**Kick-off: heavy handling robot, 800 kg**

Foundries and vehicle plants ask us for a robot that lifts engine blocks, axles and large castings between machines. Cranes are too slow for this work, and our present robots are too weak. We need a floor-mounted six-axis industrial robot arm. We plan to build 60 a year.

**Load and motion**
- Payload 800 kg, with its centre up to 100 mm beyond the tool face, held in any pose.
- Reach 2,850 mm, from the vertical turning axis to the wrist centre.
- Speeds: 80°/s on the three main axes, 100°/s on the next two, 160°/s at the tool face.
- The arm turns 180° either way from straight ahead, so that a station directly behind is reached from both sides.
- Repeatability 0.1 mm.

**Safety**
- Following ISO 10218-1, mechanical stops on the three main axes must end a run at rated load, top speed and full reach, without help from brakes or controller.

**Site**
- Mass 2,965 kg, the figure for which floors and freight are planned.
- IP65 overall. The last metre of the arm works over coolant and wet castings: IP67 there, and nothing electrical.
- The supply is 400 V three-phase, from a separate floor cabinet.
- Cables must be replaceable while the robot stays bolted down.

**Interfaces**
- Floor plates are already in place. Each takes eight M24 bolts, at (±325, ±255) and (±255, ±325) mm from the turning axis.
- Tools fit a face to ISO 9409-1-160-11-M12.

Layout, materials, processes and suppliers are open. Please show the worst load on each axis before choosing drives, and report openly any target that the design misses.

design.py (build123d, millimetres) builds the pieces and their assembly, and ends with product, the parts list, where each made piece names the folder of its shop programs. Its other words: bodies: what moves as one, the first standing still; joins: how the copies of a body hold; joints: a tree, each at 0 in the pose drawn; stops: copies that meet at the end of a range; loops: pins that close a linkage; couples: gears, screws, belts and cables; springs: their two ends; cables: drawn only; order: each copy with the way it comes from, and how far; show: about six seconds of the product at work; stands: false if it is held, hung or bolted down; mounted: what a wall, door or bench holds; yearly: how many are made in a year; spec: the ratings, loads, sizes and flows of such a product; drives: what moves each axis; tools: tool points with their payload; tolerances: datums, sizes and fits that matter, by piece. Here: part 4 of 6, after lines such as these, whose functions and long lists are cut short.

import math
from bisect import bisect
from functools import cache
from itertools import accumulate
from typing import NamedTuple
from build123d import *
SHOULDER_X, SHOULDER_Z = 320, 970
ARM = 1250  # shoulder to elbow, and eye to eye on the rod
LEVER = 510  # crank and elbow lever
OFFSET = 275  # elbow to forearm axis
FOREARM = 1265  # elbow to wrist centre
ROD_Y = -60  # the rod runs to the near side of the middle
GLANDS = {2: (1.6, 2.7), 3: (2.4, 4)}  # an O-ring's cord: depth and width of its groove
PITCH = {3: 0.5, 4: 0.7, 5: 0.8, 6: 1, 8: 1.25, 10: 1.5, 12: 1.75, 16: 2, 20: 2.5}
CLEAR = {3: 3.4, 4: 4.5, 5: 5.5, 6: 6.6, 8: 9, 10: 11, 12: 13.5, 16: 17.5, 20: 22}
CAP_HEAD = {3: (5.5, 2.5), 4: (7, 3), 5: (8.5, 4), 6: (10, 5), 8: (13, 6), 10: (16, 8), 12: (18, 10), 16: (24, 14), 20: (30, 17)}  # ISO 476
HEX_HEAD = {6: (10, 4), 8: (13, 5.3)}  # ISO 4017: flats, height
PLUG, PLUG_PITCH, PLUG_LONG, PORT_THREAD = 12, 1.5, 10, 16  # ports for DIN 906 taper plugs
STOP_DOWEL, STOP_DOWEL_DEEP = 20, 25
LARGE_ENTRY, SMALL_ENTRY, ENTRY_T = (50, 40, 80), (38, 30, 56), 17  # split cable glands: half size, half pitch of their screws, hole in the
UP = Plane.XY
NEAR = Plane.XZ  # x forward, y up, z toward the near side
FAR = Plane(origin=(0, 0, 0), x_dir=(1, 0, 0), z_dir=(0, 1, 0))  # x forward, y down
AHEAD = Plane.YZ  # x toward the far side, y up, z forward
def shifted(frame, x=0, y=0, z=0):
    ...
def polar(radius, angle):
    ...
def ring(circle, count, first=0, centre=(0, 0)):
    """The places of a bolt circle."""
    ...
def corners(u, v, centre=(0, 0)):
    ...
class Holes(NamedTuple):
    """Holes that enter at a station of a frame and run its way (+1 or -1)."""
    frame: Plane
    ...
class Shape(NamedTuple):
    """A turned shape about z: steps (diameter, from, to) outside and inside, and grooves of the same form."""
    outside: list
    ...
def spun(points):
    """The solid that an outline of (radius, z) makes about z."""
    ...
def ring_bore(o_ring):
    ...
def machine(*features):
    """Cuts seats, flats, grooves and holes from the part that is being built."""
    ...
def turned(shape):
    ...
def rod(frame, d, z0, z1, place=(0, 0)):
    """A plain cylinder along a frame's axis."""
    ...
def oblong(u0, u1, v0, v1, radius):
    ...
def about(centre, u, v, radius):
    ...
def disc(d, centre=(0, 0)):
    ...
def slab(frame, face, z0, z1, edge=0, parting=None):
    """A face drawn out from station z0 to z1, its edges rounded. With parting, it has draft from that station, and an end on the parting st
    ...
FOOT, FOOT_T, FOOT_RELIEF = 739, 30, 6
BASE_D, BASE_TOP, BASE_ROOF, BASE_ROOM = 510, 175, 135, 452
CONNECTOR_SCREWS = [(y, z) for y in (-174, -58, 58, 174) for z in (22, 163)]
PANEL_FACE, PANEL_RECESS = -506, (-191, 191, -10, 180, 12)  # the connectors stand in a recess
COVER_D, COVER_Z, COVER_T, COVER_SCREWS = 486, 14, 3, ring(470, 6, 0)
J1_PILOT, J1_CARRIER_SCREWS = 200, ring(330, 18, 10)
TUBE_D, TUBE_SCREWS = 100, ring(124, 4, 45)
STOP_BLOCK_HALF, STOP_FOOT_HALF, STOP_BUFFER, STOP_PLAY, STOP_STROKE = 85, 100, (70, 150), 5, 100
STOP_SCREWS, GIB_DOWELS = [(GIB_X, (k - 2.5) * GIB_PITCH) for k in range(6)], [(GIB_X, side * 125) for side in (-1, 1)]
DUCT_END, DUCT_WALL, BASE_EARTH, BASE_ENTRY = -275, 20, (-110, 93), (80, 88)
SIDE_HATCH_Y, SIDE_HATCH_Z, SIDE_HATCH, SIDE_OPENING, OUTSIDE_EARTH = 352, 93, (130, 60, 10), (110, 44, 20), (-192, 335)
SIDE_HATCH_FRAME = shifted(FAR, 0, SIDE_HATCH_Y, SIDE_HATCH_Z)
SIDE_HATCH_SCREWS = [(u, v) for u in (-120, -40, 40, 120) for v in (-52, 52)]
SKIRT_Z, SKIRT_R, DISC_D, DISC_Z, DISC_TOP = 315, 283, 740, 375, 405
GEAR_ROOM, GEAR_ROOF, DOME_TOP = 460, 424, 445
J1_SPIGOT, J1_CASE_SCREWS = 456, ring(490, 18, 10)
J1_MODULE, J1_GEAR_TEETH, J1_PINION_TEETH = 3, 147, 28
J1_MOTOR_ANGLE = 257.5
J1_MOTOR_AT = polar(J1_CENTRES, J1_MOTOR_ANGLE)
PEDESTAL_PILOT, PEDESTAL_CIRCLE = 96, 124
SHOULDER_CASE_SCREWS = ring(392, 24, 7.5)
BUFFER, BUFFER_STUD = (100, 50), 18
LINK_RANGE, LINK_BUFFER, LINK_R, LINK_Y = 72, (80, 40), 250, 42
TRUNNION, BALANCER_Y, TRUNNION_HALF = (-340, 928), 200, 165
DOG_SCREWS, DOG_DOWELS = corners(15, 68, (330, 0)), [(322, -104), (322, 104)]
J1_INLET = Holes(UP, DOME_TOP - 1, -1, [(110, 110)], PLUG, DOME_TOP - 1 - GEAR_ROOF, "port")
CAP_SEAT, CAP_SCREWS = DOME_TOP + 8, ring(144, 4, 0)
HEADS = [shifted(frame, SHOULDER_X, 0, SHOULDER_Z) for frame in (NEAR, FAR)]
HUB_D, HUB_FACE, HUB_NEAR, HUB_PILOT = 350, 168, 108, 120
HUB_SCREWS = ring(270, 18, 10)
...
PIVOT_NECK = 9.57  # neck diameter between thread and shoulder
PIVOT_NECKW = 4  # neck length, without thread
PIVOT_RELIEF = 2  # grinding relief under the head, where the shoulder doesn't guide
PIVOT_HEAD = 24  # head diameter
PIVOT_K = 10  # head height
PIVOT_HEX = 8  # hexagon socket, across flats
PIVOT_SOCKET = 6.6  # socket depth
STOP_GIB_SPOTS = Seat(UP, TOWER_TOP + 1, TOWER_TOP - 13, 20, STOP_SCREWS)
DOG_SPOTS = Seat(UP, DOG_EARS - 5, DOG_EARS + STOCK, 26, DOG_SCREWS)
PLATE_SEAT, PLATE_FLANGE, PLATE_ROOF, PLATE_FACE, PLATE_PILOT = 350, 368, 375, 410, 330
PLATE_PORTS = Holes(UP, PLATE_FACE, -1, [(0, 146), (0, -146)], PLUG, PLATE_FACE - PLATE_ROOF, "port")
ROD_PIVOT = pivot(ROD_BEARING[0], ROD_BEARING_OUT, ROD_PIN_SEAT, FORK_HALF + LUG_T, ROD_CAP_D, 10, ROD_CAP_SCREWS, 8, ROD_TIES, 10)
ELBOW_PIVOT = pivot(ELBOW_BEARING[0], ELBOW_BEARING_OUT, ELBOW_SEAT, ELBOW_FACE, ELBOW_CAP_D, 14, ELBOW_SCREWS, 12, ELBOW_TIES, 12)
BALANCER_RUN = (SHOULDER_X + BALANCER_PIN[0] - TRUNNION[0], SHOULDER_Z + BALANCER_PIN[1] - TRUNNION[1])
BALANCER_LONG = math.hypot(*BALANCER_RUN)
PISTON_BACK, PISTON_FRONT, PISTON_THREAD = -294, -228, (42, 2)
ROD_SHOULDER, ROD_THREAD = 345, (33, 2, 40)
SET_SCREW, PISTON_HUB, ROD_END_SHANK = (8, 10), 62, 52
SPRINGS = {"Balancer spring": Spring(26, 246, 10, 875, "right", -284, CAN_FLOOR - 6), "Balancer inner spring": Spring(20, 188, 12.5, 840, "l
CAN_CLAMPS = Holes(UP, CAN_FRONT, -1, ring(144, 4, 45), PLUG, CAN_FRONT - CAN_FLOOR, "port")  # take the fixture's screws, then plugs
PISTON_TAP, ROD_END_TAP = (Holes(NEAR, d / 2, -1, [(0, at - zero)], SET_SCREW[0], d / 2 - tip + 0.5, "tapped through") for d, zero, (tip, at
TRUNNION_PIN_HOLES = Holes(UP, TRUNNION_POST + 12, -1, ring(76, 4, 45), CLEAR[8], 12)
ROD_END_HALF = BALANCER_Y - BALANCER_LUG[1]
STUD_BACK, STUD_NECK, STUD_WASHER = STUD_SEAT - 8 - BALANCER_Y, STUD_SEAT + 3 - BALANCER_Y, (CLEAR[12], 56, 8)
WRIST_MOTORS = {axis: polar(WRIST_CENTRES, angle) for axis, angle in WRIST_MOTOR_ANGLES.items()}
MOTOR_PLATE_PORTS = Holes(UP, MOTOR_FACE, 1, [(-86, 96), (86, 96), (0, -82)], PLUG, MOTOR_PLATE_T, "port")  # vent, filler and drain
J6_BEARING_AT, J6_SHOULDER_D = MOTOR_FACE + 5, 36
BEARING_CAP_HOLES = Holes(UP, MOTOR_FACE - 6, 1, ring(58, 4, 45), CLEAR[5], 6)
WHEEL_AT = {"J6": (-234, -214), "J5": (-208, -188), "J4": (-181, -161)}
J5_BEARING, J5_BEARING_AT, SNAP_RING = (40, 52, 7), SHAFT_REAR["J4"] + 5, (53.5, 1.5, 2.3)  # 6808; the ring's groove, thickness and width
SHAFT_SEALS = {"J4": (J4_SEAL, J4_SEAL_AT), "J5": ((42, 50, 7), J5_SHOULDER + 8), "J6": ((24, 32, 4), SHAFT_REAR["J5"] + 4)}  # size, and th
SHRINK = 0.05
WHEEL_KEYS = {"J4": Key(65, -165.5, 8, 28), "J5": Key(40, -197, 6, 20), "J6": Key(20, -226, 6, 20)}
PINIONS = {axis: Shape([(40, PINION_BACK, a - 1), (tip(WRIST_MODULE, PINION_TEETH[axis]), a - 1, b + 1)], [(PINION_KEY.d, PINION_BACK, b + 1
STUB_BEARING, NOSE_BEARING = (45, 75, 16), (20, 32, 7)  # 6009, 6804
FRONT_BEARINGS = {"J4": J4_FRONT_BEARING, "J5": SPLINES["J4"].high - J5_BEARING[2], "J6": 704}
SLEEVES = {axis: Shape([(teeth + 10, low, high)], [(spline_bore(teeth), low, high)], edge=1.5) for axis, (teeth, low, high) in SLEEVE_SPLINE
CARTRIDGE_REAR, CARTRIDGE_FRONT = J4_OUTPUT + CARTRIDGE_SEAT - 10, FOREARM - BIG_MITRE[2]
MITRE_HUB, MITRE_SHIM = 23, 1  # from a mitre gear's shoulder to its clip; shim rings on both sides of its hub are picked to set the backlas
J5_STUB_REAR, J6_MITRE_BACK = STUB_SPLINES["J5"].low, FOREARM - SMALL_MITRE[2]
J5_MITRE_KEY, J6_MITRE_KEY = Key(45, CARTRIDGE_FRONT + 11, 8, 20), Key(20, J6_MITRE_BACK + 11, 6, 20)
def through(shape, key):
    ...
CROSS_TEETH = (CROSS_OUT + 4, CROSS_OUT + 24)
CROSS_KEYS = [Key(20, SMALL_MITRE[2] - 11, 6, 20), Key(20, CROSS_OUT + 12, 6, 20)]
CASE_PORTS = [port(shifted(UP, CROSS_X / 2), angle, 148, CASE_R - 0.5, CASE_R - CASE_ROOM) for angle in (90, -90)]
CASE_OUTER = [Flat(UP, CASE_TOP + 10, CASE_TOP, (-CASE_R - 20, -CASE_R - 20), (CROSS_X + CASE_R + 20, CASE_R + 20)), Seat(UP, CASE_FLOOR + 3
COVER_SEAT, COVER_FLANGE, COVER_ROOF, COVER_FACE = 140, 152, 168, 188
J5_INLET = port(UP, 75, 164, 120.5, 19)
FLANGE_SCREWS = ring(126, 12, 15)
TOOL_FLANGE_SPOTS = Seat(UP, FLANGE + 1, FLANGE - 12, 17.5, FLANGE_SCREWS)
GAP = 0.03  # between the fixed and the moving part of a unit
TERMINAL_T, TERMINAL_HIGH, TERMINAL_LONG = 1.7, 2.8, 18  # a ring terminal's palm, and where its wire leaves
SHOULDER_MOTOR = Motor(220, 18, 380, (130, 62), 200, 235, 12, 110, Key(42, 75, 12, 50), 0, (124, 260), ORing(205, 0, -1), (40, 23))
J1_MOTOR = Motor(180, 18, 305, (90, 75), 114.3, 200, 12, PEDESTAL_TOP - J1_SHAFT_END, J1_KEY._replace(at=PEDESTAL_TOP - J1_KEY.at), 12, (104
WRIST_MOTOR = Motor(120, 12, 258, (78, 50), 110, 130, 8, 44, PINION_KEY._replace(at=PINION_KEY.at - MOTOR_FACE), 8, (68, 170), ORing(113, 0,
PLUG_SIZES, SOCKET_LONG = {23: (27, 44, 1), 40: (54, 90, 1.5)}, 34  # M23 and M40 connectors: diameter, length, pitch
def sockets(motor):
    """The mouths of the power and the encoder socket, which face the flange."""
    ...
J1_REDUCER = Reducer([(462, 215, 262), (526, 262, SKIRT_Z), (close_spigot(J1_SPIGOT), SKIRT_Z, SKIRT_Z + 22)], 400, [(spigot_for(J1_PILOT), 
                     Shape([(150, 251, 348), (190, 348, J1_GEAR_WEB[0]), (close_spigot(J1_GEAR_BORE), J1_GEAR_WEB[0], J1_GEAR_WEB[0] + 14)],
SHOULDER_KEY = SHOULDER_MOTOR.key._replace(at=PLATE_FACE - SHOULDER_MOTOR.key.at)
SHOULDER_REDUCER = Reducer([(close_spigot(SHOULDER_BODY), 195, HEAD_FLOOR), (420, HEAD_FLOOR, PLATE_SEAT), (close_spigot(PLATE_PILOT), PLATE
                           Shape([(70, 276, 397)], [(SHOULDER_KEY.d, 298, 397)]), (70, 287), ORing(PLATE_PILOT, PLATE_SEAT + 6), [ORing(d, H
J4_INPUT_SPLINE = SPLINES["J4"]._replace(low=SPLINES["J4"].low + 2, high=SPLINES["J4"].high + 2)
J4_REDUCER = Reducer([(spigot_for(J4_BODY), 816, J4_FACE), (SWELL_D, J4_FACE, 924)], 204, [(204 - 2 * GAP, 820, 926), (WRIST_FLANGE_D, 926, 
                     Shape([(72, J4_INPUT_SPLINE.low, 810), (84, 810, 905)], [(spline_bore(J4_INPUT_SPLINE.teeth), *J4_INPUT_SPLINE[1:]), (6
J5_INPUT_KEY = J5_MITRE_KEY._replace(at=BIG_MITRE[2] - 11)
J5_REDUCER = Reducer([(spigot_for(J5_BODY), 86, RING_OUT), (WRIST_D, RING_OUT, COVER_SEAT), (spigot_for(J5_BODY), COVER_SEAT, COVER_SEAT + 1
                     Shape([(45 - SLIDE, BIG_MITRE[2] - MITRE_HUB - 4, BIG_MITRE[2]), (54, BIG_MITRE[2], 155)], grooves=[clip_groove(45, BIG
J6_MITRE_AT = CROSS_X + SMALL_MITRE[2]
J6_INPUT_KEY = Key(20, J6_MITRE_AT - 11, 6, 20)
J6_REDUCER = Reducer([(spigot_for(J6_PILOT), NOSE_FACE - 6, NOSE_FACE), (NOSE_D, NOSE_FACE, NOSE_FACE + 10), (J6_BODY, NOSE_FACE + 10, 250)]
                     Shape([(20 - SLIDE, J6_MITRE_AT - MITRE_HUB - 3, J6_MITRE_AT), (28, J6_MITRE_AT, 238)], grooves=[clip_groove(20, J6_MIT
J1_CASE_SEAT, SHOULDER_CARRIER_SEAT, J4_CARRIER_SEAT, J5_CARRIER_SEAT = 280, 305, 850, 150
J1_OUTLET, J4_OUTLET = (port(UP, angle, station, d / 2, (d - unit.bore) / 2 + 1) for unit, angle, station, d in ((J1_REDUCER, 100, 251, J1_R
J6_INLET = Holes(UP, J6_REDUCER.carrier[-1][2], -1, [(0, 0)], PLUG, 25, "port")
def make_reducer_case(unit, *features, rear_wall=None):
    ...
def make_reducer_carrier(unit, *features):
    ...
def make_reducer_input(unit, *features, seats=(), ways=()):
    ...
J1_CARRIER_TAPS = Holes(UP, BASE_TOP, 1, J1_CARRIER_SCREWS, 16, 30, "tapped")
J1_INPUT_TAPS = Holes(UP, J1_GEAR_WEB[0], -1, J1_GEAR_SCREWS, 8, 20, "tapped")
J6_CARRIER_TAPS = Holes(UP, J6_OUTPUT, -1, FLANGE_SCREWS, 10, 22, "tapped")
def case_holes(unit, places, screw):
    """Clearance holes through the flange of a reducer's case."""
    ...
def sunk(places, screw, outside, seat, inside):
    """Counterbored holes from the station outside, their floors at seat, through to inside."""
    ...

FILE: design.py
def make_j1_reducer():
    unit = J1_REDUCER
    return make_reducer_case(unit, *sunk(J1_CASE_SCREWS, 16, unit.case[0][1], J1_CASE_SEAT, SKIRT_Z), J1_OUTLET), make_reducer_carrier(unit, J1_CARRIER_TAPS), make_reducer_input(unit, J1_INPUT_TAPS)


def make_shoulder_reducer():
    unit = SHOULDER_REDUCER
    return make_reducer_case(unit, case_holes(unit, SHOULDER_CASE_SCREWS, 12)), make_reducer_carrier(unit, *sunk(HUB_SCREWS, 16, unit.carrier[-1][2], SHOULDER_CARRIER_SEAT, HUB_FACE)), make_reducer_input(unit, ways=[through(unit.input, SHOULDER_KEY)])


def make_j4_reducer():
    unit = J4_REDUCER
    return (make_reducer_case(unit, case_holes(unit, J4_CASE_SCREWS, 10), J4_OUTLET), make_reducer_carrier(unit, *sunk(J4_CARRIER_SCREWS, 12, unit.carrier[0][1], J4_CARRIER_SEAT, J4_OUTPUT)),
            splined(make_reducer_input(unit), J4_INPUT_SPLINE, inside=True))


def make_j5_reducer():
    unit = J5_REDUCER
    return make_reducer_case(unit, case_holes(unit, J5_CASE_SCREWS, 10)), make_reducer_carrier(unit, *sunk(J5_CARRIER_SCREWS, 12, unit.carrier[-1][2], J5_CARRIER_SEAT, DRUM_NEAR)), make_reducer_input(unit, seats=[J5_INPUT_KEY])


def make_j6_reducer():
    unit = J6_REDUCER
    return make_reducer_case(unit, case_holes(unit, J6_CASE_SCREWS, 10), rear_wall=182), make_reducer_carrier(unit, J6_CARRIER_TAPS, J6_INLET), make_reducer_input(unit, seats=[J6_INPUT_KEY])


def make_mitre(mitre, key, recess, hand):
    """A Zerol mitre gear with its apex at the origin and its back at +z. A tooth stands on +x, and curves to the right (1) or left (-1) hand."""
    (module, teeth, distance), bore, cutter_radius = mitre, key.d - SHRINK, 45
    r, face, s = module * teeth / 2, 4.6 * module, math.sqrt(0.5)
    toe = 1 - face * s / r
    cone = lambda high, k=1: (k * (r + high * s), k * (r - high * s))  # radius and z, so high above the pitch cone
    curve = lambda k: hand * math.degrees(((k - (1 + toe) / 2) * r / s) ** 2 / (2 * cutter_radius * k * r))
    floor, back, hub = distance - MITRE_HUB + MITRE_SHIM, distance - MITRE_SHIM, 0.72 * r
    with BuildPart() as wheel:
        add(spun([(bore / 2, floor), (recess / 2, floor), (recess / 2, cone(-1.9 * module, toe)[1]), cone(module, toe), cone(module), cone(-2.6 * module), (hub, cone(-2.6 * module)[1]), (hub, back), (bore / 2, back)]))
        virtual = teeth / s
        side = [(p * math.cos(math.radians(180 / virtual - a)) - r / s, p * math.sin(math.radians(180 / virtual - a))) for p, a in flank(module, virtual, 0.4)[::2]]
        side = [(-1.25 * module, side[0][1] * 0.8), *side, (1.6 * module, side[-1][1] + 0.3 * module)]
        gap = [(h, w) for h, w in side] + [(h, -w) for h, w in side[::-1]]
        cutter = Solid.make_loft([Wire.make_polygon([(cone(h, k)[0], k * w, cone(h, k)[1]) for h, w in gap]).rotate(Axis.Z, curve(k)) for k in (toe - 0.12, (1 + toe) / 2, 1.08)])
        add([Rot(0, 0, (k + 0.5) * 360 / teeth) * cutter for k in range(teeth)], mode=Mode.SUBTRACT)
        add(keyway(key, floor - 1, back + 1), mode=Mode.SUBTRACT)
    return wheel.part

def make_ball_ring(size, outer):
    """A ring of a ball bearing that stands on z = 0; the balls go with the inner ring."""
    d, big, wide = size
    middle, ball = (d + big) / 4, min(0.15 * (big - d), 0.36 * wide)
    land = middle + (0.7 * ball if outer else -0.7 * ball)
    with BuildPart() as part:
        add(turned(Shape([(big if outer else 2 * land, 0, wide)], [(2 * land if outer else d, 0, wide)], edge=0.3)))
        add(Pos(0, 0, wide / 2) * Solid.make_torus(middle, ball + (GAP if outer else 0)), mode=Mode.SUBTRACT if outer else Mode.ADD)
    return part.part


def make_roller_ring(size, outer):
    """A ring of a cylindrical roller bearing that stands on z = 0; the rollers go with the inner ring."""
    d, big, wide = size
    middle, roller, rib = (d + big) / 2, (big - d) / 4, wide / 5
    if outer:
        return turned(Shape([(big, 0, wide)], [(middle + 0.6 * roller, 0, rib - GAP), (middle + roller + 2 * GAP, rib - GAP, wide - rib + GAP), (middle + 0.6 * roller, wide - rib + GAP, wide)], edge=0.3))
    return turned(Shape([(middle - 0.6 * roller, 0, rib), (middle + roller, rib, wide - rib), (middle - 0.6 * roller, wide - rib, wide)], [(d, 0, wide)], edge=0.3))


def make_taper_ring(size, outer):
    """A ring of a taper roller bearing: the outer ring's back lies on z = 0, the inner ring's back on top."""
    d, big, wide = size
    race = lambda z: big / 2 - 0.2 * (big - d) + z * 0.25
    if outer:
        return spun([(race(0) + GAP, 0), (big / 2 - 1, 0), (big / 2, 1), (big / 2, 0.78 * wide), (race(0.78 * wide) + GAP, 0.78 * wide)])
    return spun([(d / 2, 2), (race(2), 2), (race(0.8 * wide), 0.8 * wide), (d / 2 + 7, 0.88 * wide), (d / 2 + 7, wide), (d / 2 + 1, wide), (d / 2, wide - 1)])


def make_seal(d, big, wide):
    """A shaft seal: its back lies on z = 0, and its lip faces what it keeps in."""
    r, out, k = d / 2, big / 2, min(1, (big - d) / 16)
    return spun([(r + 1.5 * k, 0), (out, 0), (out, wide), (out - 2 * k, wide), (out - 2 * k, 2 * k), (r + 3.5 * k, 2 * k), (r + 3 * k, wide - k), (r + k, wide - k), (r, wide - 3 * k)])


def make_snap_ring():
    d, thick, wide = SNAP_RING
    return plate(disc(d), thick, [(d - 2 * wide, [(0, 0)]), oblong(-d, 0, -3, 3, 0)])


def make_o_ring(bore, cord):
    return Solid.make_torus((bore + cord) / 2, cord / 2)


def make_ring_terminal():
    with BuildPart() as lug:
        add(plate(disc(10) + oblong(0, 12, -2.5, 2.5, 0), TERMINAL_T, [(6.4, [(0, 0)])]))
        add(rod(AHEAD, 5.5, 10, TERMINAL_LONG, (0, TERMINAL_HIGH)))
        add(rod(AHEAD, 3.8, 12, TERMINAL_LONG, (0, TERMINAL_HIGH)), mode=Mode.SUBTRACT)
    return lug.part


def make_earth_bar():
    """A brass bar that stands on z = 0. Each wire goes down a tunnel of its own, under a screw in the bar's side."""
    square, long = EARTH_BAR
    with BuildPart() as bar:
        add(plate(about((0, 0), square / 2, long / 2, 0), square, [(CLEAR[6], [(0, v - EARTH_AT[1]) for _, v in EARTH_STUDS])]))
        add([rod(AHEAD, 7, square / 2, square / 2 + 4, (v, square / 2)) for v in EARTH_WAYS])
        machine(Holes(UP, square, -1, [(0, v) for v in EARTH_WAYS], 6, square - 2))
    return bar.part


def make_tube(d, big, long):
    return turned(Shape([(big, 0, long)], [(d, 0, long)], edge=0))


def make_clip(d):
    thick, groove, _, back = CLIP_SIZES[d]
    with BuildPart() as clip:
        add(plate(disc(groove + 1.5 * back, (back / 4, 0)), thick, [(groove, [(0, 0)])]))
        add(Pos(-d, -1.5, 0) * Solid.make_box(d, 3, thick), mode=Mode.SUBTRACT)
    return clip.part


def socket_head(shape, key, deep):
    with BuildPart() as screw:
        add(turned(shape))
        with BuildSketch(Plane.XY.offset(shape.outside[-1][2])):
            RegularPolygon(key / 2, 6, major_radius=False)
        extrude(amount=-deep, mode=Mode.SUBTRACT)
    return screw.part


@cache
def make_screw(d, long):
    head, key = CAP_HEAD[d]
    return socket_head(Shape([(d, -long, 0), (head, 0, 0.9 * d), ((head, 0.88 * head), 0.9 * d, d)], edge=0), key, 0.55 * d)


def hexagon(flats, high, shank=None, bore=None, turn=0):
    with BuildPart() as part:
        with BuildSketch():
            RegularPolygon(flats / 2, 6, major_radius=False, rotation=turn)
        extrude(amount=high)
        if shank:
            add(rod(UP, shank[0], -shank[1], 0))
        if bore:
            add(rod(UP, bore, 0, high), mode=Mode.SUBTRACT)
    return part.part


def make_buffer(d, high):
    """A crash buffer: stud, steel plate, a body that folds at its two waists, and a thin pad."""
    return turned(Shape([(12, -BUFFER_STUD, 0), (d, 0, 4), (d - 6, 4, high - 4), ((d - 6, d - 10), high - 4, high)], grooves=[(d - 12, z - 2, z + 2) for z in (high / 3, 2 * high / 3)], edge=0))


def make_pin(d, long):
    return turned(Shape([(d, 0, long)], edge=0.8))


def make_pivot_screw():
    down = (Align.CENTER, Align.CENTER, Align.MAX)
    with BuildPart() as screw:
        with Locations((0, 0, PIVOT_L + PIVOT_K)):
            Cylinder(PIVOT_HEAD / 2, PIVOT_K, align=down)
        chamfer(screw.edges().group_by(Axis.Z)[-1], 0.04 * PIVOT_HEAD)
        with BuildSketch(Plane.XY.offset(PIVOT_L + PIVOT_K)):
            RegularPolygon(PIVOT_HEX / 2, 6, major_radius=False)
        extrude(amount=-PIVOT_SOCKET, mode=Mode.SUBTRACT)
        with Locations((0, 0, PIVOT_L)):
            Cylinder(0.47 * PIVOT_D, PIVOT_RELIEF, align=down)
        with Locations((0, 0, PIVOT_L - PIVOT_RELIEF)):
            Cylinder(PIVOT_D / 2, PIVOT_L - PIVOT_RELIEF, align=down)  # the ground shoulder
        chamfer(screw.edges().group_by(Axis.Z)[0], 0.03 * PIVOT_D)
        Cylinder(PIVOT_NECK / 2, PIVOT_NECKW, align=down)
        with Locations((0, 0, -PIVOT_NECKW)):
            Cylinder(PIVOT_M / 2, PIVOT_B - PIVOT_NECKW, align=down)  # the thread, at its major diameter
        chamfer(screw.edges().group_by(Axis.Z)[0], 0.6 * PIVOT_PITCH)
    return screw.part


def make_screw_plug():
    return socket_head(Shape([(PLUG, -PLUG_LONG, 0)], edge=0), 6, 5)


def make_breather():
    return hexagon(17, 7, (PLUG, LID_T))


def make_eye_bolt():
    with BuildPart() as bolt:
        add(turned(Shape([(12, -20.5, 0), (30, 0, 4.5), ((29.4, 6.7), 4.5, 10)], edge=0)))
        add(Pos(0, 0, 26) * Rot(90, 0, 0) * Solid.make_torus(21, 6))
    return bolt.part


def make_set_screw():
    d, long = SET_SCREW
    return socket_head(Shape([(5.5, 0, 1.5), (d, 1.5, long)], edge=0), 4, 4)


def make_rod_end(ball):
    """A heavy rod end about its ball's centre: the bore lies along y and the shank points to -z."""
    back = ROD_SHOULDER - BALANCER_LONG
    with BuildPart() as part:
        if ball:
            add(Solid.make_sphere(30) & rod(NEAR, 70, -16, 16))
            add(rod(NEAR, 48, -ROD_END_HALF, ROD_END_HALF))
            add(rod(NEAR, STUD_D, -30, 30), mode=Mode.SUBTRACT)
        else:
            add(slab(NEAR, disc(88), -16, 16, 3))
            add(turned(Shape([(ROD_END_SHANK, back, -52), ((ROD_END_SHANK, 28), -52, -38)], edge=0)))
            add([Solid.make_sphere(30 + GAP), rod(NEAR, 54, -20, 20), rod(UP, ROD_THREAD[0], back, back + ROD_THREAD[2] + 2)], mode=Mode.SUBTRACT)
            machine(ROD_END_TAP)
    return part.part


def make_connector():
    """A bulkhead housing with its insert and two levers: its flange lies under z = 0, on the plate's outside, and its mouth points to -z."""
    (u, v), high = CONNECTOR_CUT, 27
    with BuildPart() as socket:
        add(slab(UP, about((0, 0), 70, 21.5, 4), -CONNECTOR_FLANGE, 0))
        add(slab(UP, about((0, 0), 60, 21.5, 4), -high, -1))
        add(slab(UP, about((0, 0), u - 1, v - 1, 3), -1, INSERT_BACK))
        for end in (1, -1):
            add(slab(UP, about((59 * end, 0), 19, 28.5, 3) - about((50 * end, 0), 25, 21, 0), 2 - high, 10 - high))
        add(slab(UP, about((0, 0), u, v, 2), -high, 10 - high), mode=Mode.SUBTRACT)
        machine(Holes(UP, 0, -1, corners(*CONNECTOR_FIXING), CLEAR[4], CONNECTOR_FLANGE))
    return socket.part


# ================================================================ where the pieces stand
ELBOW_Z = SHOULDER_Z + ARM
FOREARM_Z, WRIST_X, ROD_X = ELBOW_Z + OFFSET, SHOULDER_X + FOREARM, SHOULDER_X - LEVER
AT_SHOULDER, AT_ROD, AT_FOREARM, AT_WRIST = Pos(SHOULDER_X, 0, SHOULDER_Z), Pos(ROD_X, ROD_Y, SHOULDER_Z), Pos(SHOULDER_X, 0, FOREARM_Z), Pos(WRIST_X, 0, FOREARM_Z)
J3_HEAD, J2_HEAD = HEADS
ALONG = shifted(AHEAD, SHOULDER_X, 0, FOREARM_Z)
WRIST_NEARWARD, WRIST_FARWARD, WRIST_AHEAD = (shifted(frame, WRIST_X, 0, FOREARM_Z) for frame in (NEAR, FAR, AHEAD))
HATCH_FRAME = shifted(AHEAD, SHOULDER_X, 0, SHOULDER_Z + HATCH_Z)
BALANCER = Plane(origin=(TRUNNION[0], BALANCER_Y, TRUNNION[1]), x_dir=(BALANCER_RUN[1], 0, -BALANCER_RUN[0]), z_dir=(BALANCER_RUN[0], 0, BALANCER_RUN[1]))
STUD_AT = (SHOULDER_X + BALANCER_PIN[0], BALANCER_Y, SHOULDER_Z + BALANCER_PIN[1])


def both_sides(x, y, z):
    return [shifted(frame, x, y, z) for frame in (NEAR, FAR)]


ELBOW_SIDES, TRUNNION_SIDES = both_sides(SHOULDER_X, 0, ELBOW_Z), both_sides(TRUNNION[0], BALANCER_Y, TRUNNION[1])
EYE_SIDES = both_sides(ROD_X, ROD_Y, SHOULDER_Z) + both_sides(ROD_X, ROD_Y, ELBOW_Z)


def on(frame, station=0, way=1, place=(0, 0), turn=0):
    """Stands a piece at a station of a frame, turned about the frame's axis, with its z along that axis or (way -1) against it."""
    return frame.location * Pos(*place, station) * Rot(0, 0, turn) * Rot(0 if way > 0 else 180, 0, 0)


def all_on(frames, station, way=1, places=((0, 0),)):
    return [on(frame, station, way, place) for frame in (frames if isinstance(frames, list) else [frames]) for place in places]


def clip_on(place, d, face, way):
    return place * Pos(0, 0, face if way > 0 else face - CLIP_SIZES[d][0])


PANEL_IN = PANEL_FACE - GASKET_SQUEEZED
PANEL_OUT, HATCH_OUT, LID_OUT = PANEL_IN - CONNECTOR_T, HATCH_X - GASKET_SQUEEZED - HATCH_T, CASE_TOP + GASKET_SQUEEZED + LID_T
BATTERY_IN, BASE_COVER_IN = PANEL_OUT - GASKET_SQUEEZED, COVER_Z - GASKET_SQUEEZED
BATTERY_OUT, BASE_COVER_OUT = BATTERY_IN - CONNECTOR_T, BASE_COVER_IN - COVER_T
BOARD_POSTS = [(BOARD_AT[0] + u, BOARD_AT[1] + v) for u, v in BOARD_HOLES]
WASHER_T, LOCK_WASHER_T, NUT_T = 5, 0.7, 5.2
STUD_FRAME = shifted(FAR, *STUD_AT)
ELBOW_COVER_AT, ELBOW_CAP_AT = (on(side, turn=turn) for side, turn in zip(ELBOW_SIDES, (0, -30)))
ROD_COVER_SIDES, ROD_CAP_SIDES = EYE_SIDES[::2], EYE_SIDES[1::2]

# earthing: toothed washers bite through the paint
EARTH_WASHERS_AT = [*all_on(AHEAD, PANEL_IN, 1, EARTH_STUDS), on(AHEAD, DUCT_END, -1, BASE_EARTH)]
TERMINAL_AT = EARTH_WASHERS_AT[2] * Pos(0, 0, LOCK_WASHER_T) * Rot(0, 0, 90)
EARTH_BAR_TOP, OUTSIDE_WASHER = PANEL_IN + LOCK_WASHER_T + EARTH_BAR[0], (8.4, 15, 0.8)


def mouths(holes, piece=Pos()):
    """The places of what is screwed into the holes of a piece."""
    return [piece * place for place in all_on(holes.frame, holes.at, -holes.way, holes.places)]


# Semi-fluid grease (NLGI 00) goes through each gear room from one port to another and fills it to three quarters; the crank bearing has one port, and its seal, whose lip faces outward, lets the old grease by.
GREASE_PORTS = {
    "turret": mouths(J1_INLET) + mouths(J1_OUTLET) + mouths(PLATE_PORTS, on(J3_HEAD)) + mouths(PLATE_PORTS, on(J2_HEAD)),
    "crank": mouths(CRANK_PORT, AT_SHOULDER),
    "forearm": mouths(J4_INLET, on(ALONG)) + mouths(J4_OUTLET, on(ALONG)),
    "wrist": mouths(J5_OUTLET, AT_WRIST),
    "tilt": mouths(J5_INLET, on(WRIST_NEARWARD)) + [place for holes in CASE_PORTS for place in mouths(holes, on(WRIST_FARWARD))] + mouths(J6_OUTLET, AT_WRIST),
    "flange": mouths(J6_INLET, on(WRIST_AHEAD)),
}
GREASE_PLUGS_AT = [place for places in GREASE_PORTS.values() for place in places]
BOX_VENT_AT, *OIL_PLUGS_AT = mouths(MOTOR_PLATE_PORTS, on(ALONG))
SEALED_HOLES = {"arm": mouths(ARM_CLAMPS, AT_SHOULDER), "balancer": mouths(CAN_CLAMPS, on(BALANCER))}


class Entry(NamedTuple):
    """Where a cable gland stands: the frame lies on the wall with its z the cables' way, and the gland is on the side +1 or -1."""
    frame: Plane
    side: int
    body: str


SHOULDER_HUB, ARM_INLET = Vector(SHOULDER_X, CABLE_IN_Y, SHOULDER_Z), Vector(*polar(1, CABLE_IN)).rotate(Axis.X, 90)
LARGE_ENTRIES = [Entry(Plane(origin=(DUCT_END + DUCT_WALL, *BASE_ENTRY), x_dir=(0, 0, -1), z_dir=(1, 0, 0)), 1, "base"), Entry(UP.offset(CAP_TOP), 1, "turret")]
SMALL_ENTRIES = [Entry(Plane(origin=SHOULDER_HUB + ARM_INLET * ARM_ENTRIES[0][1], x_dir=(0, 1, 0), z_dir=-ARM_INLET), -1, "arm"),
                 Entry(Plane(origin=(SHOULDER_X + CABLE_OUT[0], ARM_ENTRIES[1][1], SHOULDER_Z + CABLE_OUT[1]), x_dir=(0, 0, -1), z_dir=(0, 1, 0)), 1, "arm"),
                 Entry(Plane(origin=ALONG.from_local_coords((*BRACKET_EYE, MOTOR_FACE - BRACKET_T)), x_dir=(0, 1, 0), z_dir=(-1, 0, 0)), 1, "forearm")]


def entry_back(entry):
    return entry.frame.offset(min(0, entry.side * ENTRY_T))


# motors, and the turn of each gear that brings its teeth into mesh
J1_TURN = meshing(J1_MOTOR_ANGLE, J1_GEAR_TEETH, J1_PINION_TEETH)
PINION_TURNS = {axis: meshing(angle, WHEEL_TEETH[axis], PINION_TEETH[axis]) for axis, angle in WRIST_MOTOR_ANGLES.items()}
SHOULDER_MOTOR_TURNS = (-90, 90)  # sockets downward
MOTORS = {"J1": J1_MOTOR, "J2": SHOULDER_MOTOR, "J3": SHOULDER_MOTOR, "J4": WRIST_MOTOR, "J5": WRIST_MOTOR, "J6": WRIST_MOTOR}
MOTOR_AT = {"J1": on(UP, PEDESTAL_TOP, -1, J1_MOTOR_AT), "J2": on(J2_HEAD, PLATE_FACE, -1, turn=SHOULDER_MOTOR_TURNS[1]), "J3": on(J3_HEAD, PLATE_FACE, -1, turn=SHOULDER_MOTOR_TURNS[0]),
            **{axis: on(ALONG, MOTOR_FACE, 1, place) for axis, place in WRIST_MOTORS.items()}}
ROTOR_AT = {"J1": on(UP, PEDESTAL_TOP, -1, J1_MOTOR_AT, J1_TURN), "J2": on(J2_HEAD, PLATE_FACE, -1), "J3": on(J3_HEAD, PLATE_FACE, -1),
            **{axis: on(ALONG, MOTOR_FACE, 1, place, PINION_TURNS[axis]) for axis, place in WRIST_MOTORS.items()}}
PINION_AT = {axis: on(ALONG, 0, 1, place, PINION_TURNS[axis]) for axis, place in WRIST_MOTORS.items()}
PLUGS_AT = {axis: [MOTOR_AT[axis] * Pos(*mouth) for mouth in sockets(motor)] for axis, motor in MOTORS.items()}
MITRE_HALF = 180 / SMALL_MITRE[1]
CROSS_TURN = meshing(0, CROSS_WHEEL_TEETH, CROSS_WHEEL_TEETH, MITRE_HALF)
SHAFT_AT, J5_INPUT_AT = on(ALONG), on(WRIST_NEARWARD, turn=180 / BIG_MITRE[1])
CROSS_AT = [on(WRIST_FARWARD, turn=MITRE_HALF), on(WRIST_FARWARD, place=(CROSS_X, 0), turn=CROSS_TURN)]
J6_INPUT_AT = on(WRIST_AHEAD, turn=MITRE_HALF - CROSS_TURN)
LARGE_MITRES_AT = [on(WRIST_AHEAD, 0, -1), J5_INPUT_AT]
SMALL_MITRES_AT = [on(WRIST_AHEAD, 0, -1), J6_INPUT_AT * Pos(0, 0, CROSS_X), *CROSS_AT]


def mitre_shims(mitre, places, size):
    """The rings behind and before each gear."""
    return [place * Pos(0, 0, mitre[2] - back) * make_tube(*size, MITRE_SHIM) for place in places for back in (MITRE_SHIM, MITRE_HUB)]


class Screws(NamedTuple):
    """Screws of one size. They are shared out evenly, in their order, among the bodies named."""
    bodies: list
    d: int
    long: int
    places: list
    standard: str = "ISO4762"


def motor_screws(*axes):
    return [MOTOR_AT[axis] * on(UP, -MOTORS[axis].flange, -1, place) for axis in axes for place in ring(MOTORS[axis].circle, 4, 45)]


# Screws that pass through a cover of the base or open into a gear room go in with sealant. Those from M10 up are class 12.9, tightened to 70 % of yield:
# with a friction of 0.15 the carrier screws of J4 and J5 then hold 12,500 and 10,700 N m.
SCREWS = {
    "J1 carrier screw": Screws(["base"], 16, 65, all_on(UP, BASE_ROOF, -1, J1_CARRIER_SCREWS)),
    "Cable tube screw": Screws(["base"], 6, 20, all_on(UP, CABLE_TUBE_HOLES.at, -1, TUBE_SCREWS)),
    "Base cover screw": Screws(["base"], 6, 12, all_on(UP, BASE_COVER_OUT, -1, COVER_SCREWS)),
    "Connector plate screw": Screws(["base"], 6, 16, all_on(AHEAD, PANEL_OUT, -1, CONNECTOR_SCREWS)),
    "Connector screw": Screws(["base"], 4, 10, all_on(AHEAD, PANEL_OUT - CONNECTOR_FLANGE, -1, CONNECTOR_TAPS.places)),
    "Battery lid screw": Screws(["base"], 4, 10, all_on(AHEAD, BATTERY_OUT, -1, BATTERY_SCREWS)),
    "Standoff screw": Screws(["base"], 3, 8, all_on(AHEAD, BATTERY_OUT, -1, BOARD_POSTS)),
    "Board screw": Screws(["base"], 3, 6, all_on(AHEAD, BATTERY_IN + STANDOFF + BOARD_T, 1, BOARD_POSTS)),
    "Earth stud": Screws(["base"], 6, 25, all_on(AHEAD, PANEL_OUT, -1, EARTH_STUDS), "ISO4017"),
    "Outside earth screw": Screws(["base"], 8, 12, all_on(UP, FOOT_T - 2 + OUTSIDE_WASHER[2], 1, [OUTSIDE_EARTH]), "ISO4017"),
    "Hatch screw": Screws(["base"], 6, 16, all_on(SIDE_HATCH_FRAME, GASKET_SQUEEZED + CONNECTOR_T, 1, SIDE_HATCH_SCREWS)),
    "Earth screw": Screws(["base"], 6, 12, all_on(AHEAD, DUCT_END - LOCK_WASHER_T - TERMINAL_T, -1, [BASE_EARTH])),
    "Stop block screw": Screws(["base"], 12, 30, all_on(UP, STOP_GIB_SPOTS.floor, 1, STOP_SCREWS)),
    "J1 case screw": Screws(["turret"], 16, 60, all_on(UP, J1_CASE_SEAT, -1, J1_CASE_SCREWS)),
    "Cable cap screw": Screws(["turret"], 6, 16, all_on(UP, CAP_FLANGE, 1, CAP_SCREWS)),
    "J1 gear screw, thread lock": Screws(["J1 gear"], 8, 35, all_on(UP, J1_GEAR_WEB[1], 1, J1_GEAR_SCREWS)),
    "J1 pinion screw, thread lock": Screws(["J1 rotor"], 12, 160, all_on(UP, J1_PINION.inside[0][2], -1, [J1_MOTOR_AT])),
    "Pedestal screw": Screws(["turret"], 8, 25, all_on(UP, DOME_TOP + PEDESTAL_FOOT, 1, ring(PEDESTAL_CIRCLE, 6, J1_MOTOR_ANGLE + 30, J1_MOTOR_AT)), "ISO4017"),
    "Main motor screw": Screws(["turret"], 12, 35, motor_screws("J1", "J2", "J3")),
    "Stop dog screw": Screws(["turret"], 16, 45, all_on(UP, DOG_SPOTS.floor, -1, DOG_SCREWS)),
    "Shoulder case screw": Screws(["turret"], 12, 100, all_on(HEADS, PLATE_FLANGE, 1, SHOULDER_CASE_SCREWS)),
    "Shoulder carrier screw": Screws(["crank", "arm"], 16, 170, all_on(HEADS, SHOULDER_CARRIER_SEAT, 1, HUB_SCREWS)),
    "Gland screw": Screws([entry.body for entry in LARGE_ENTRIES + SMALL_ENTRIES], 6, 25,
                          [place for entries, (_, pitch, _) in ((LARGE_ENTRIES, LARGE_ENTRY), (SMALL_ENTRIES, SMALL_ENTRY)) for frame, side, _ in entries for place in all_on(frame, side * ENTRY_T, side, corners(pitch, pitch))]),
    "Trunnion screw": Screws(["turret"], 8, 25, all_on(TRUNNION_SIDES, TRUNNION_PIN_HOLES.at, 1, TRUNNION_PIN_HOLES.places)),
    "Balancer lid screw": Screws(["balancer"], 6, 16, all_on(BALANCER, CAN_REAR - LID_T, -1, CAN_SCREWS)),
    "Balancer stud screw, thread lock": Screws(["arm"], 12, 140, all_on(STUD_FRAME, STUD_BACK, -1)),
    "Service cover screw": Screws(["arm"], 6, 16, all_on(shifted(HATCH_FRAME, z=-HATCH_Z), HATCH_OUT, -1, HATCH_SCREWS)),
    "Counterweight screw": Screws(["crank"], 20, 90, all_on(J3_HEAD, TAIL_FACES[0], -1, WEIGHT_SCREWS)),
    "Rod cap screw": Screws(["crank", "forearm"], 8, 25, all_on(EYE_SIDES, ROD_PIVOT.flange_holes.at, 1, ROD_CAP_SCREWS)),
    "Rod tie screw, thread lock": Screws(["crank", "forearm"], 10, 30, all_on(ROD_CAP_SIDES, ROD_PIVOT.tie_holes.at, 1, ROD_TIES)),
    "Elbow cap screw": Screws(["forearm"], 12, 45, mouths(ELBOW_PIVOT.flange_holes, ELBOW_COVER_AT) + mouths(ELBOW_PIVOT.flange_holes, ELBOW_CAP_AT)),
    "Elbow tie screw, thread lock": Screws(["forearm"], 12, 40, mouths(ELBOW_PIVOT.tie_holes, ELBOW_CAP_AT)),
    "Collar screw": Screws(["forearm"], 10, 35, [place for face in COLLAR_FACES for place in all_on(ALONG, face + TUBE_FLANGE_T, 1, COLLAR_SCREWS)]),
    "J4 case screw": Screws(["forearm"], 10, 65, all_on(ALONG, J4_REDUCER.case[-1][2], 1, J4_CASE_SCREWS)),
    "Motor plate screw": Screws(["forearm"], 12, 45, all_on(ALONG, MOTOR_FACE, -1, BOX_SCREWS)),
    "Wrist motor screw": Screws(["forearm"], 8, 20, motor_screws(*WRIST_MOTORS)),
    "Retainer screw, thread lock": Screws(["forearm"], 5, 12, all_on(ALONG, BOX_FLOOR - RETAINER_T, -1, RETAINER_SCREWS)),

    "Bearing cap screw": Screws(["forearm"], 5, 16, mouths(BEARING_CAP_HOLES, on(ALONG))),
    "Cable bracket screw": Screws(["forearm"], 8, 16, all_on(ALONG, MOTOR_FACE - BRACKET_T, -1, BRACKET_SCREWS)),
    **{f"{axis} pinion screw, thread lock": Screws([f"{axis} rotor"], 8, long, [PINION_AT[axis] * Pos(0, 0, PINIONS[axis].outside[-1][2] + WASHER_T)], "ISO4017") for axis, long in (("J4", 80), ("J5", 50), ("J6", 25))},
    "J4 carrier screw": Screws(["wrist"], 12, 120, all_on(ALONG, J4_CARRIER_SEAT, -1, J4_CARRIER_SCREWS)),
    "Cartridge screw": Screws(["wrist"], 6, 20, all_on(ALONG, CARTRIDGE_REAR, -1, CARTRIDGE_SCREWS)),
    "J5 carrier screw": Screws(["wrist"], 12, 90, all_on(WRIST_NEARWARD, J5_CARRIER_SEAT, 1, J5_CARRIER_SCREWS)),
    "J5 case screw": Screws(["tilt"], 10, 60, all_on(WRIST_NEARWARD, COVER_FLANGE, 1, J5_CASE_SCREWS)),
    "Gear case screw": Screws(["tilt"], 10, 30, all_on(WRIST_FARWARD, CASE_OUTER[-1].floor, 1, CASE_SCREWS)),
    "Gear case lid screw": Screws(["tilt"], 6, 16, all_on(WRIST_FARWARD, LID_OUT, 1, LID_SCREWS)),
    "J6 case screw": Screws(["tilt"], 10, 30, all_on(WRIST_AHEAD, J6_REDUCER.case[1][2], 1, J6_CASE_SCREWS)),
    "Tool flange screw": Screws(["flange"], 10, 50, all_on(WRIST_AHEAD, TOOL_FLANGE_SPOTS.floor, 1, FLANGE_SCREWS)),
}


def screws(name):
    _, d, long, places, standard = SCREWS[name]
    screw = make_screw(d, long) if standard == "ISO4762" else hexagon(*HEX_HEAD[d], (d, long))
    return [place * screw for place in places]


class Bearings(NamedTuple):
    """Bearings of one size, each with its place and the bodies that carry its outer and its inner ring."""
    bought: str
    size: tuple
    places: list


BEARINGS = {
    "J1 steady bearing": Bearings("deep groove ball bearing 6911-2RS, 55 x 80 x 13", J1_STEADY, [(on(UP, J1_STEADY_Z, 1, J1_MOTOR_AT), "turret", "J1 rotor")]),
    "Crank bearing": Bearings("full-complement cylindrical roller bearing NCF 1830 C3, 150 x 190 x 20, 108 kN, static 196 kN", CRANK_BEARING, [(on(J3_HEAD, CRANK_BEARING_Y), "crank", "arm")]),
    "Elbow bearing": Bearings("taper roller bearing 30216, 80 x 140 x 28.25", ELBOW_BEARING, [(on(side, ELBOW_BEARING_OUT - ELBOW_BEARING[2]), "arm", "forearm") for side in ELBOW_SIDES]),
    "Rod bearing": Bearings("taper roller bearing 33210, 50 x 90 x 32", ROD_BEARING, [(on(side, ROD_BEARING_OUT - ROD_BEARING[2]), "rod", body) for side, body in zip(EYE_SIDES, ("crank", "crank", "forearm", "forearm"))]),
    "J4 shaft bearing": Bearings("deep groove ball bearing 6012-2RS, 60 x 95 x 18", J4_BEARING, [(on(ALONG, FRONT_BEARINGS["J4"]), "forearm", "J4 shaft")]),
    "J4 rear bearing": Bearings("deep groove ball bearing 6013, 65 x 100 x 18", J4_REAR_BEARING, [(on(ALONG, BOX_FLOOR), "forearm", "J4 shaft")]),
    "J5 shaft bearing": Bearings("deep groove ball bearing 6808-2RS, 40 x 52 x 7", J5_BEARING, [(on(ALONG, FRONT_BEARINGS["J5"]), "J4 shaft", "J5 shaft")]),
    "J5 rear bearing": Bearings("deep groove ball bearing 6808, 40 x 52 x 7", J5_BEARING, [(on(ALONG, J5_BEARING_AT), "J4 shaft", "J5 shaft")]),
    "J6 shaft bearing": Bearings("deep groove ball bearing 6004, 20 x 42 x 12", CROSS_BEARING, [(on(ALONG, J6_BEARING_AT), "forearm", "J6 shaft")]),
    "Cartridge bearing": Bearings("deep groove ball bearing 6009-2RS, 45 x 75 x 16", STUB_BEARING, [(on(ALONG, at), "wrist", "J5 shaft") for at in (CARTRIDGE_REAR, CARTRIDGE_FRONT - STUB_BEARING[2])]),
    "Inner shaft bearing": Bearings("deep groove ball bearing 6804-2RS, 20 x 32 x 7", NOSE_BEARING, [(on(ALONG, at), "J5 shaft", "J6 shaft") for at in (FRONT_BEARINGS["J6"], J5_STUB_REAR, J6_MITRE_BACK - NOSE_BEARING[2])]),
    # open, so that grease passes from the gear case to both mitre rooms
    "Cross shaft bearing": Bearings("deep groove ball bearing 6004, 20 x 42 x 12", CROSS_BEARING, [(place * Pos(0, 0, at), *bodies) for place, bodies in zip(CROSS_AT, (("wrist", "first cross shaft"), ("tilt", "second cross shaft"))) for at in (SMALL_MITRE[2], CROSS_OUT - CROSS_BEARING[2])]),
    "Tilt bearing": Bearings("thin section bearing 80 x 100 x 10, radial, 15 kN", CASE_BEARING, [(on(WRIST_FARWARD, CASE_BEARING_Y), "tilt", "wrist")]),
}


def rings(name, outer):
    bought, size, places = BEARINGS[name]
    piece = (make_taper_ring if "taper" in bought else make_roller_ring if "roller" in bought else make_ball_ring)(size, outer)
    return [place * piece for place, _, _ in places]


KEYS = {  # the place of each key's shaft, its seat, and its body
    "J1 motor key": [(ROTOR_AT["J1"], J1_MOTOR.key, "J1 rotor")],
    "Shoulder motor key": [(ROTOR_AT[axis], SHOULDER_MOTOR.key, f"{axis} rotor") for axis in ("J2", "J3")],
    "Wrist motor key": [(ROTOR_AT[axis], WRIST_MOTOR.key, f"{axis} rotor") for axis in WRIST_MOTORS],
    "J4 wheel key": [(SHAFT_AT, WHEEL_KEYS["J4"], "J4 shaft")],
    "Large mitre key": [(SHAFT_AT, J5_MITRE_KEY, "J5 shaft"), (J5_INPUT_AT, J5_INPUT_KEY, "J5 input")],
    "Gear key": [(SHAFT_AT, WHEEL_KEYS["J5"], "J5 shaft"), (SHAFT_AT, WHEEL_KEYS["J6"], "J6 shaft"), (SHAFT_AT, J6_MITRE_KEY, "J6 shaft"), (J6_INPUT_AT, J6_INPUT_KEY, "J6 input"),
                 *[(place, key, body) for place, body in zip(CROSS_AT, ("first cross shaft", "second cross shaft")) for key in CROSS_KEYS]],
}
CLIPS = {  # by shaft diameter: the place of the shaft, the face that the clip lies against, its side of that face, and the body
    65: [(SHAFT_AT, WHEEL_AT["J4"][0], -1, "J4 shaft")],
    45: [(SHAFT_AT, CARTRIDGE_FRONT + MITRE_HUB, 1, "J5 shaft"), (J5_INPUT_AT, BIG_MITRE[2] - MITRE_HUB, -1, "J5 input")],
    40: [(SHAFT_AT, WHEEL_AT["J5"][0], -1, "J5 shaft")],
    20: [(SHAFT_AT, J6_MITRE_BACK + MITRE_HUB, 1, "J6 shaft"), (J6_INPUT_AT, J6_MITRE_AT - MITRE_HUB, -1, "J6 input"),
         *[(place, *side, body) for place, body in zip(CROSS_AT, ("first cross shaft", "second cross shaft")) for side in ((SMALL_MITRE[2] - MITRE_HUB, -1), (CROSS_TEETH[1], 1))], *[(SHAFT_AT, face, -1, "J6 shaft") for face in (J5_STUB_REAR, J6_BEARING_AT)]],
}


O_RINGS = {  # the groove, and for each copy the place of the piece that has it, with its body
    "J1 O-ring": (J1_REDUCER.case_seal, [(Pos(), "turret")]),
    "J1 carrier O-ring": (J1_REDUCER.carrier_seals[0], [(Pos(), "base")]),
    "Cable tube O-ring": (TUBE_RING, [(Pos(), "base")]),
    "Pedestal O-ring": (PEDESTAL_RING, [(Pos(*J1_MOTOR_AT), "turret")]),
    "J1 motor O-ring": (J1_MOTOR.seal, [(MOTOR_AT["J1"], "turret")]),
    "Shoulder O-ring": (SHOULDER_REDUCER.case_seal, [(on(head), "turret") for head in HEADS]),
    **{f"Hub {side} O-ring": (seal, [(on(J3_HEAD), "crank"), (on(J2_HEAD), "arm")]) for side, seal in zip(("inner", "outer"), SHOULDER_REDUCER.carrier_seals)},
    "Shoulder motor O-ring": (SHOULDER_MOTOR.seal, [(MOTOR_AT[axis], "turret") for axis in ("J3", "J2")]),
    "Wrist motor O-ring": (WRIST_MOTOR.seal, [(MOTOR_AT[axis], "forearm") for axis in WRIST_MOTORS]),
    "Collar O-ring": (collar_ring(FOREARM_TUBE), [(on(ALONG, face - FOREARM_TUBE.rear), "forearm") for face in COLLAR_FACES]),
    "J4 O-ring": (J4_REDUCER.case_seal, [(SHAFT_AT, "forearm")]),
    "J4 carrier O-ring": (J4_REDUCER.carrier_seals[0], [(SHAFT_AT, "wrist")]),
    "J5 O-ring": (J5_REDUCER.case_seal, [(on(WRIST_NEARWARD), "tilt")]),
    "J5 carrier O-ring": (J5_REDUCER.carrier_seals[0], [(on(WRIST_NEARWARD), "wrist")]),
    "J6 O-ring": (J6_REDUCER.case_seal, [(on(WRIST_AHEAD), "tilt")]),
}  # The wrist motor plate and its bearing cap, the gear case and the balancer's lid have no room for a groove, and are bedded in liquid gasket.


def o_rings(name):
    seal, places = O_RINGS[name]
    piece, middle = make_o_ring(ring_bore(seal), seal.cord), seal.at + seal.way * (GLANDS[seal.cord][0] - seal.cord / 2)
    return [place * Pos(0, 0, middle) * piece for place, _ in places]


def shaft_seal(axis):
    size, back = SHAFT_SEALS[axis]
    return on(ALONG, back, -1) * make_seal(*size)


def keys(name):
    key = make_key(*KEYS[name][0][1][2:])
    return [place * key_place(seat) * key for place, seat, _ in KEYS[name]]


def clips(d):
    clip = make_clip(d)
    return [clip_on(place, d, face, way) * clip for place, face, way, _ in CLIPS[d]]


# ================================================================ what the product is made of
ORANGE, BLACK, BARE = "#f58220 paint", "black paint", "steel"
IRON, MILD, C45, TOUGH, GEAR_STEEL, NBR = "ductile iron", "mild steel S235", "steel C45", "alloy steel 42CrMo4", "case-hardening steel 16MnCr5", "rubber NBR"


def thread(male, d, pitch, start, end):
    return {"male": male, "d": d, "pitch": pitch, "from": [round(v, 3) for v in start], "to": [round(v, 3) for v in end]}


def taps(*features):
    """The threads of a bought unit's tapped holes."""
    return [thread(False, holes.d, pitch, *(holes.frame.from_local_coords((*place, holes.at + holes.way * z)) for z in (0, deep)))
            for holes in features for pitch, deep in [(PLUG_PITCH, PORT_THREAD) if holes.kind == "port" else (PITCH[holes.d], holes.depth)] for place in holes.places]


def made(material, finish, **more):
    return {"material": material, "finish": finish, **more}


def bought(name, finish=BARE, material="steel", **more):
    return {"bought": name, "finish": finish, "material": material, **more}


def unit(name, bought_as, **parts):
    """The parts of a bought unit, each as (finish, grams, threads)."""
    return {f"{name} {part}": bought(bought_as, finish, grams=grams, **({"threads": threads[0]} if threads else {})) for part, (finish, grams, *threads) in parts.items()}


def motor_unit(name, motor, bought_as, case_grams, rotor_grams):
    socket_threads = [thread(False, d, PLUG_SIZES[d][2], (x, y, z), (x, y, z - 14)) for (x, y, z), d in zip(sockets(motor), motor.plugs)]
    end = [[thread(False, motor.end_thread, PITCH[motor.end_thread], (0, 0, motor.shaft), (0, 0, motor.shaft - 28))]] if motor.end_thread else []
    return unit(name, bought_as, case=(BLACK, case_grams, socket_threads), rotor=(BARE, rotor_grams, *end))


MADE = {
    "Base": made(IRON, BLACK), "Base cover": made(MILD, BLACK), "Connector plate": made(MILD, BLACK), "Connector gasket": made(NBR, "black rubber"),
    "Encoder board": made("FR4", "green plastic"), "Cable tube": made(MILD, "blackened steel"), "Stop block": made(TOUGH, BLACK), "Swing stop": made(TOUGH, "blackened steel"),
    "Turret": made(IRON, ORANGE), "J1 gear": made(TOUGH, BARE), "J1 pinion": made(GEAR_STEEL, BARE), "Pedestal": made(IRON, ORANGE), "Stop dog": made(TOUGH, ORANGE),
    "Shoulder motor plate": made(IRON, ORANGE), "Trunnion pin": made(TOUGH, "blackened steel"),
    "Balancer can": made(IRON, BLACK), "Balancer lid": made(MILD, BLACK), **{name: made("spring steel", "blackened steel") for name in SPRINGS},
    "Balancer piston": made(C45, "blackened steel", threads=[thread(False, *PISTON_THREAD, (0, 0, PISTON_BACK), (0, 0, PISTON_FRONT))]),
    "Piston rod": made(TOUGH, "chrome", threads=[thread(True, *ROD_THREAD[:2], (0, 0, ROD_SHOULDER + 6), (0, 0, ROD_SHOULDER + ROD_THREAD[2])), thread(True, *PISTON_THREAD, (0, 0, PISTON_BACK), (0, 0, PISTON_FRONT - 6))]),
    "Balancer stud": made(TOUGH, "blackened steel"), "Spring seat": made(C45, "blackened steel"),
    "Lower arm": made(IRON, ORANGE), "Service cover": made(MILD, ORANGE), "Service gasket": made(NBR, "black rubber"),
    "Crank": made(IRON, ORANGE), "Counterweight": made("cast steel", BLACK),
    "Rod": made(IRON, ORANGE), "Rod pin": made(TOUGH, BARE), "Rod cap": made(C45, ORANGE), "Elbow pin": made(TOUGH, BARE), "Elbow cap": made(C45, ORANGE),
    "Elbow housing": made(IRON, ORANGE), "Wrist motor plate": made(MILD, ORANGE), "Forearm tube": made(IRON, ORANGE), "Forearm nose": made(IRON, ORANGE),
    **{f"{axis} {piece}": made(material, BARE) for axis in WRIST_MOTORS for piece, material in (("pinion", GEAR_STEEL), ("wheel", GEAR_STEEL), ("drive shaft", TOUGH))},
    "Wrist housing": made(IRON, ORANGE), "Bearing cartridge": made(C45, BARE), "J5 stub shaft": made(TOUGH, BARE), "J6 stub shaft": made(TOUGH, BARE), "Cross shaft": made(TOUGH, BARE), "Cross wheel": made(GEAR_STEEL, BARE),
    "Tilt body": made(IRON, ORANGE), "Wrist cover": made(IRON, ORANGE), "Gear case": made(IRON, ORANGE), "Gear case lid": made(MILD, ORANGE), "Gear case gasket": made(NBR, "black rubber"),
    "Output hub": made(C45, ORANGE), "Tool flange": made(C45, ORANGE),
    "Battery lid": made(MILD, BLACK), "Cable cap": made(MILD, BLACK), "Cable bracket": made(MILD, ORANGE), "Rod shim": made(MILD, "blackened steel"), "Elbow shim": made(MILD, "blackened steel"),
    **{name: made(NBR, "black rubber") for name in ("Base gasket", "Battery gasket")}, **{f"{axis} sleeve": made(TOUGH, BARE) for axis in SLEEVES},
    "Rod cover": made(MILD, ORANGE), "Elbow cover": made(MILD, ORANGE), "Bearing retainer": made(MILD, BARE), "Bearing cap": made(MILD, ORANGE), "Hatch cover": made(MILD, BLACK), "Hatch gasket": made(NBR, "black rubber"),
    "Stop gib": made(C45, "blackened steel"),
}
SERVO = "AC servo motor {} frame, {} kW 400 V, {} N m at {} rpm, top speed {} rpm, with spring brake 24 V {} N m, thermal protector (PTC) and multi-turn absolute encoder"
J1_RATIO, SHOULDER_RATIO, J4_RATIO, J5_RATIO, J6_RATIO = 42, 220, 117, 148, 93  # J6's keeps its long shaft a quarter under its whirling speed
RUBBER = {"finish": "black rubber", "material": NBR}
PAINTED_OVER = ("Rod cap screw", "Collar screw", "J4 case screw", "Motor plate screw", "Pedestal screw", "J1 case screw", "Stop dog screw", "Service cover screw")
ROD_END = "maintenance-free rod end 40 mm, female M33x2 with M8 locking thread, 280 kN"
BOUGHT = {
    **motor_unit("J1 motor", J1_MOTOR, SERVO.format(180, 7.5, 48, 1500, 3000, 60), 28000, 10000),
    **motor_unit("Shoulder motor", SHOULDER_MOTOR, SERVO.format(220, 19, 60, 3000, 3500, 85), 52000, 19000),
    **motor_unit("Wrist motor", WRIST_MOTOR, SERVO.format(120, 2.9, 18, 1500, 4500, 20), 11500, 3500),
    **unit("J1 reducer", f"hollow cycloidal reducer with taper roller main bearings, {J1_RATIO}:1, 5300 N m, tilting moment 44 kN m", case=(ORANGE, 66000, taps(J1_OUTLET)), carrier=("dark grey paint", 88000, taps(J1_CARRIER_TAPS)), input=(BARE, 11000, taps(J1_INPUT_TAPS))),
    **unit("Shoulder reducer", f"cycloidal reducer with main bearings, {SHOULDER_RATIO}:1, 10500 N m, tilting moment 22 kN m", case=(BARE, 55000), carrier=(BARE, 108000), input=(BARE, 2500)),
    **unit("J4 reducer", f"hollow cycloidal reducer with taper roller main bearings, {J4_RATIO}:1, 3400 N m, tilting moment 11 kN m", case=(ORANGE, 15500, taps(J4_OUTLET)), carrier=(ORANGE, 24000), input=(BARE, 3000)),
    **unit("J5 reducer", f"flat cycloidal reducer with main bearings, {J5_RATIO}:1, 3400 N m, tilting moment 7 kN m", case=(ORANGE, 9000), carrier=(BARE, 17000), input=(BARE, 1800)),
    **unit("J6 reducer", f"cycloidal reducer with main bearings, {J6_RATIO}:1, 1730 N m, tilting moment 4 kN m", case=(ORANGE, 6000), carrier=(BARE, 9500, taps(J6_CARRIER_TAPS, J6_INLET)), input=(BARE, 400)),
    **{f"{size} {name}mitre gear": bought(f"hardened and ground Zerol mitre gear, {hand} hand, module {mitre[0]}, {mitre[1]} teeth, bore {bore - SHRINK:g} with keyway, 30 m/s")
       for size, mitre, bore in (("Large", BIG_MITRE, 45), ("Small", SMALL_MITRE, 20)) for name, hand in (("", "right"), ("left-hand ", "left"))},
    "Large shim ring": bought("shim ring DIN 988 45 x 55 x 1"), "Small shim ring": bought("shim ring DIN 988 20 x 26 x 1"),
    "Rod end": bought(ROD_END, threads=[thread(False, *ROD_THREAD[:2], (0, 0, ROD_SHOULDER - BALANCER_LONG), (0, 0, ROD_SHOULDER - BALANCER_LONG + ROD_THREAD[2] + 2)), *taps(ROD_END_TAP)]), "Rod end ball": bought(ROD_END),
    "Guide bush": bought("wrapped composite bush 50 x 55 x 40", "bronze"), "Trunnion bush": bought("wrapped composite bush 40 x 44 x 25", "bronze"),
    "Eye bolt": bought("eye bolt DIN580 M12, 340 kg, steel C15E, zinc-plated", "zinc steel", threads=[thread(True, 12, PITCH[12], (0, 0, 0), (0, 0, -20.5))]),
    "Stop pivot screw, thread lock": bought("shoulder screw 16 x 40, M12, ISO 7379, 12.9", "blackened steel", "alloy steel 12.9", grams=108.2, threads=[thread(True, PIVOT_M, PIVOT_PITCH, (0, 0, -PIVOT_NECKW), (0, 0, -PIVOT_B))]),
    **{name: bought(f"crash buffer {d} x {high} for one use, folding aluminium body with polyurethane pad, steel plate, stud M12 x {BUFFER_STUD}, {force} kN over {stroke} mm, {force * stroke / 1000:g} kJ", BLACK, "aluminium", grams=grams,
                    threads=[thread(True, 12, PITCH[12], (0, 0, 0), (0, 0, -BUFFER_STUD))])
       for name, (d, high), force, stroke, grams in (("Buffer", BUFFER, 180, 20, 700), ("Link buffer", LINK_BUFFER, 160, 15, 420), ("Swing stop buffer", STOP_BUFFER, 140, STOP_STROKE, 430))},
    "Stop dowel": bought(f"hardened dowel pin {STOP_DOWEL} m6 x {2 * STOP_DOWEL_DEEP}, steel, ISO 8734"),
    "Set screw": bought("set screw M{} x {} with brass tip, hexagon socket 4, steel".format(*SET_SCREW), "blackened steel", threads=[thread(True, SET_SCREW[0], PITCH[SET_SCREW[0]], (0, 0, 1.5), (0, 0, SET_SCREW[1]))]),
    "Stud washer": bought("shaft end washer {1} x {0} x {2}, hardened steel".format(*STUD_WASHER), "blackened steel"), "Stud nut": {"bought": "ISO4032 M12"},
    **{name: bought("taper screw plug DIN906 M12x1.5, steel, hexagon socket 6", "zinc steel", threads=[thread(True, PLUG, PLUG_PITCH, (0, 0, 0), (0, 0, -PLUG_LONG))]) for name in ("Grease plug", "Oil plug", "Sealing plug")},
    "Breather": bought("pressure-equalising membrane vent M12x1.5, IP67", "black plastic", "PA6", threads=[thread(True, PLUG, PLUG_PITCH, (0, 0, 0), (0, 0, -LID_T))]),
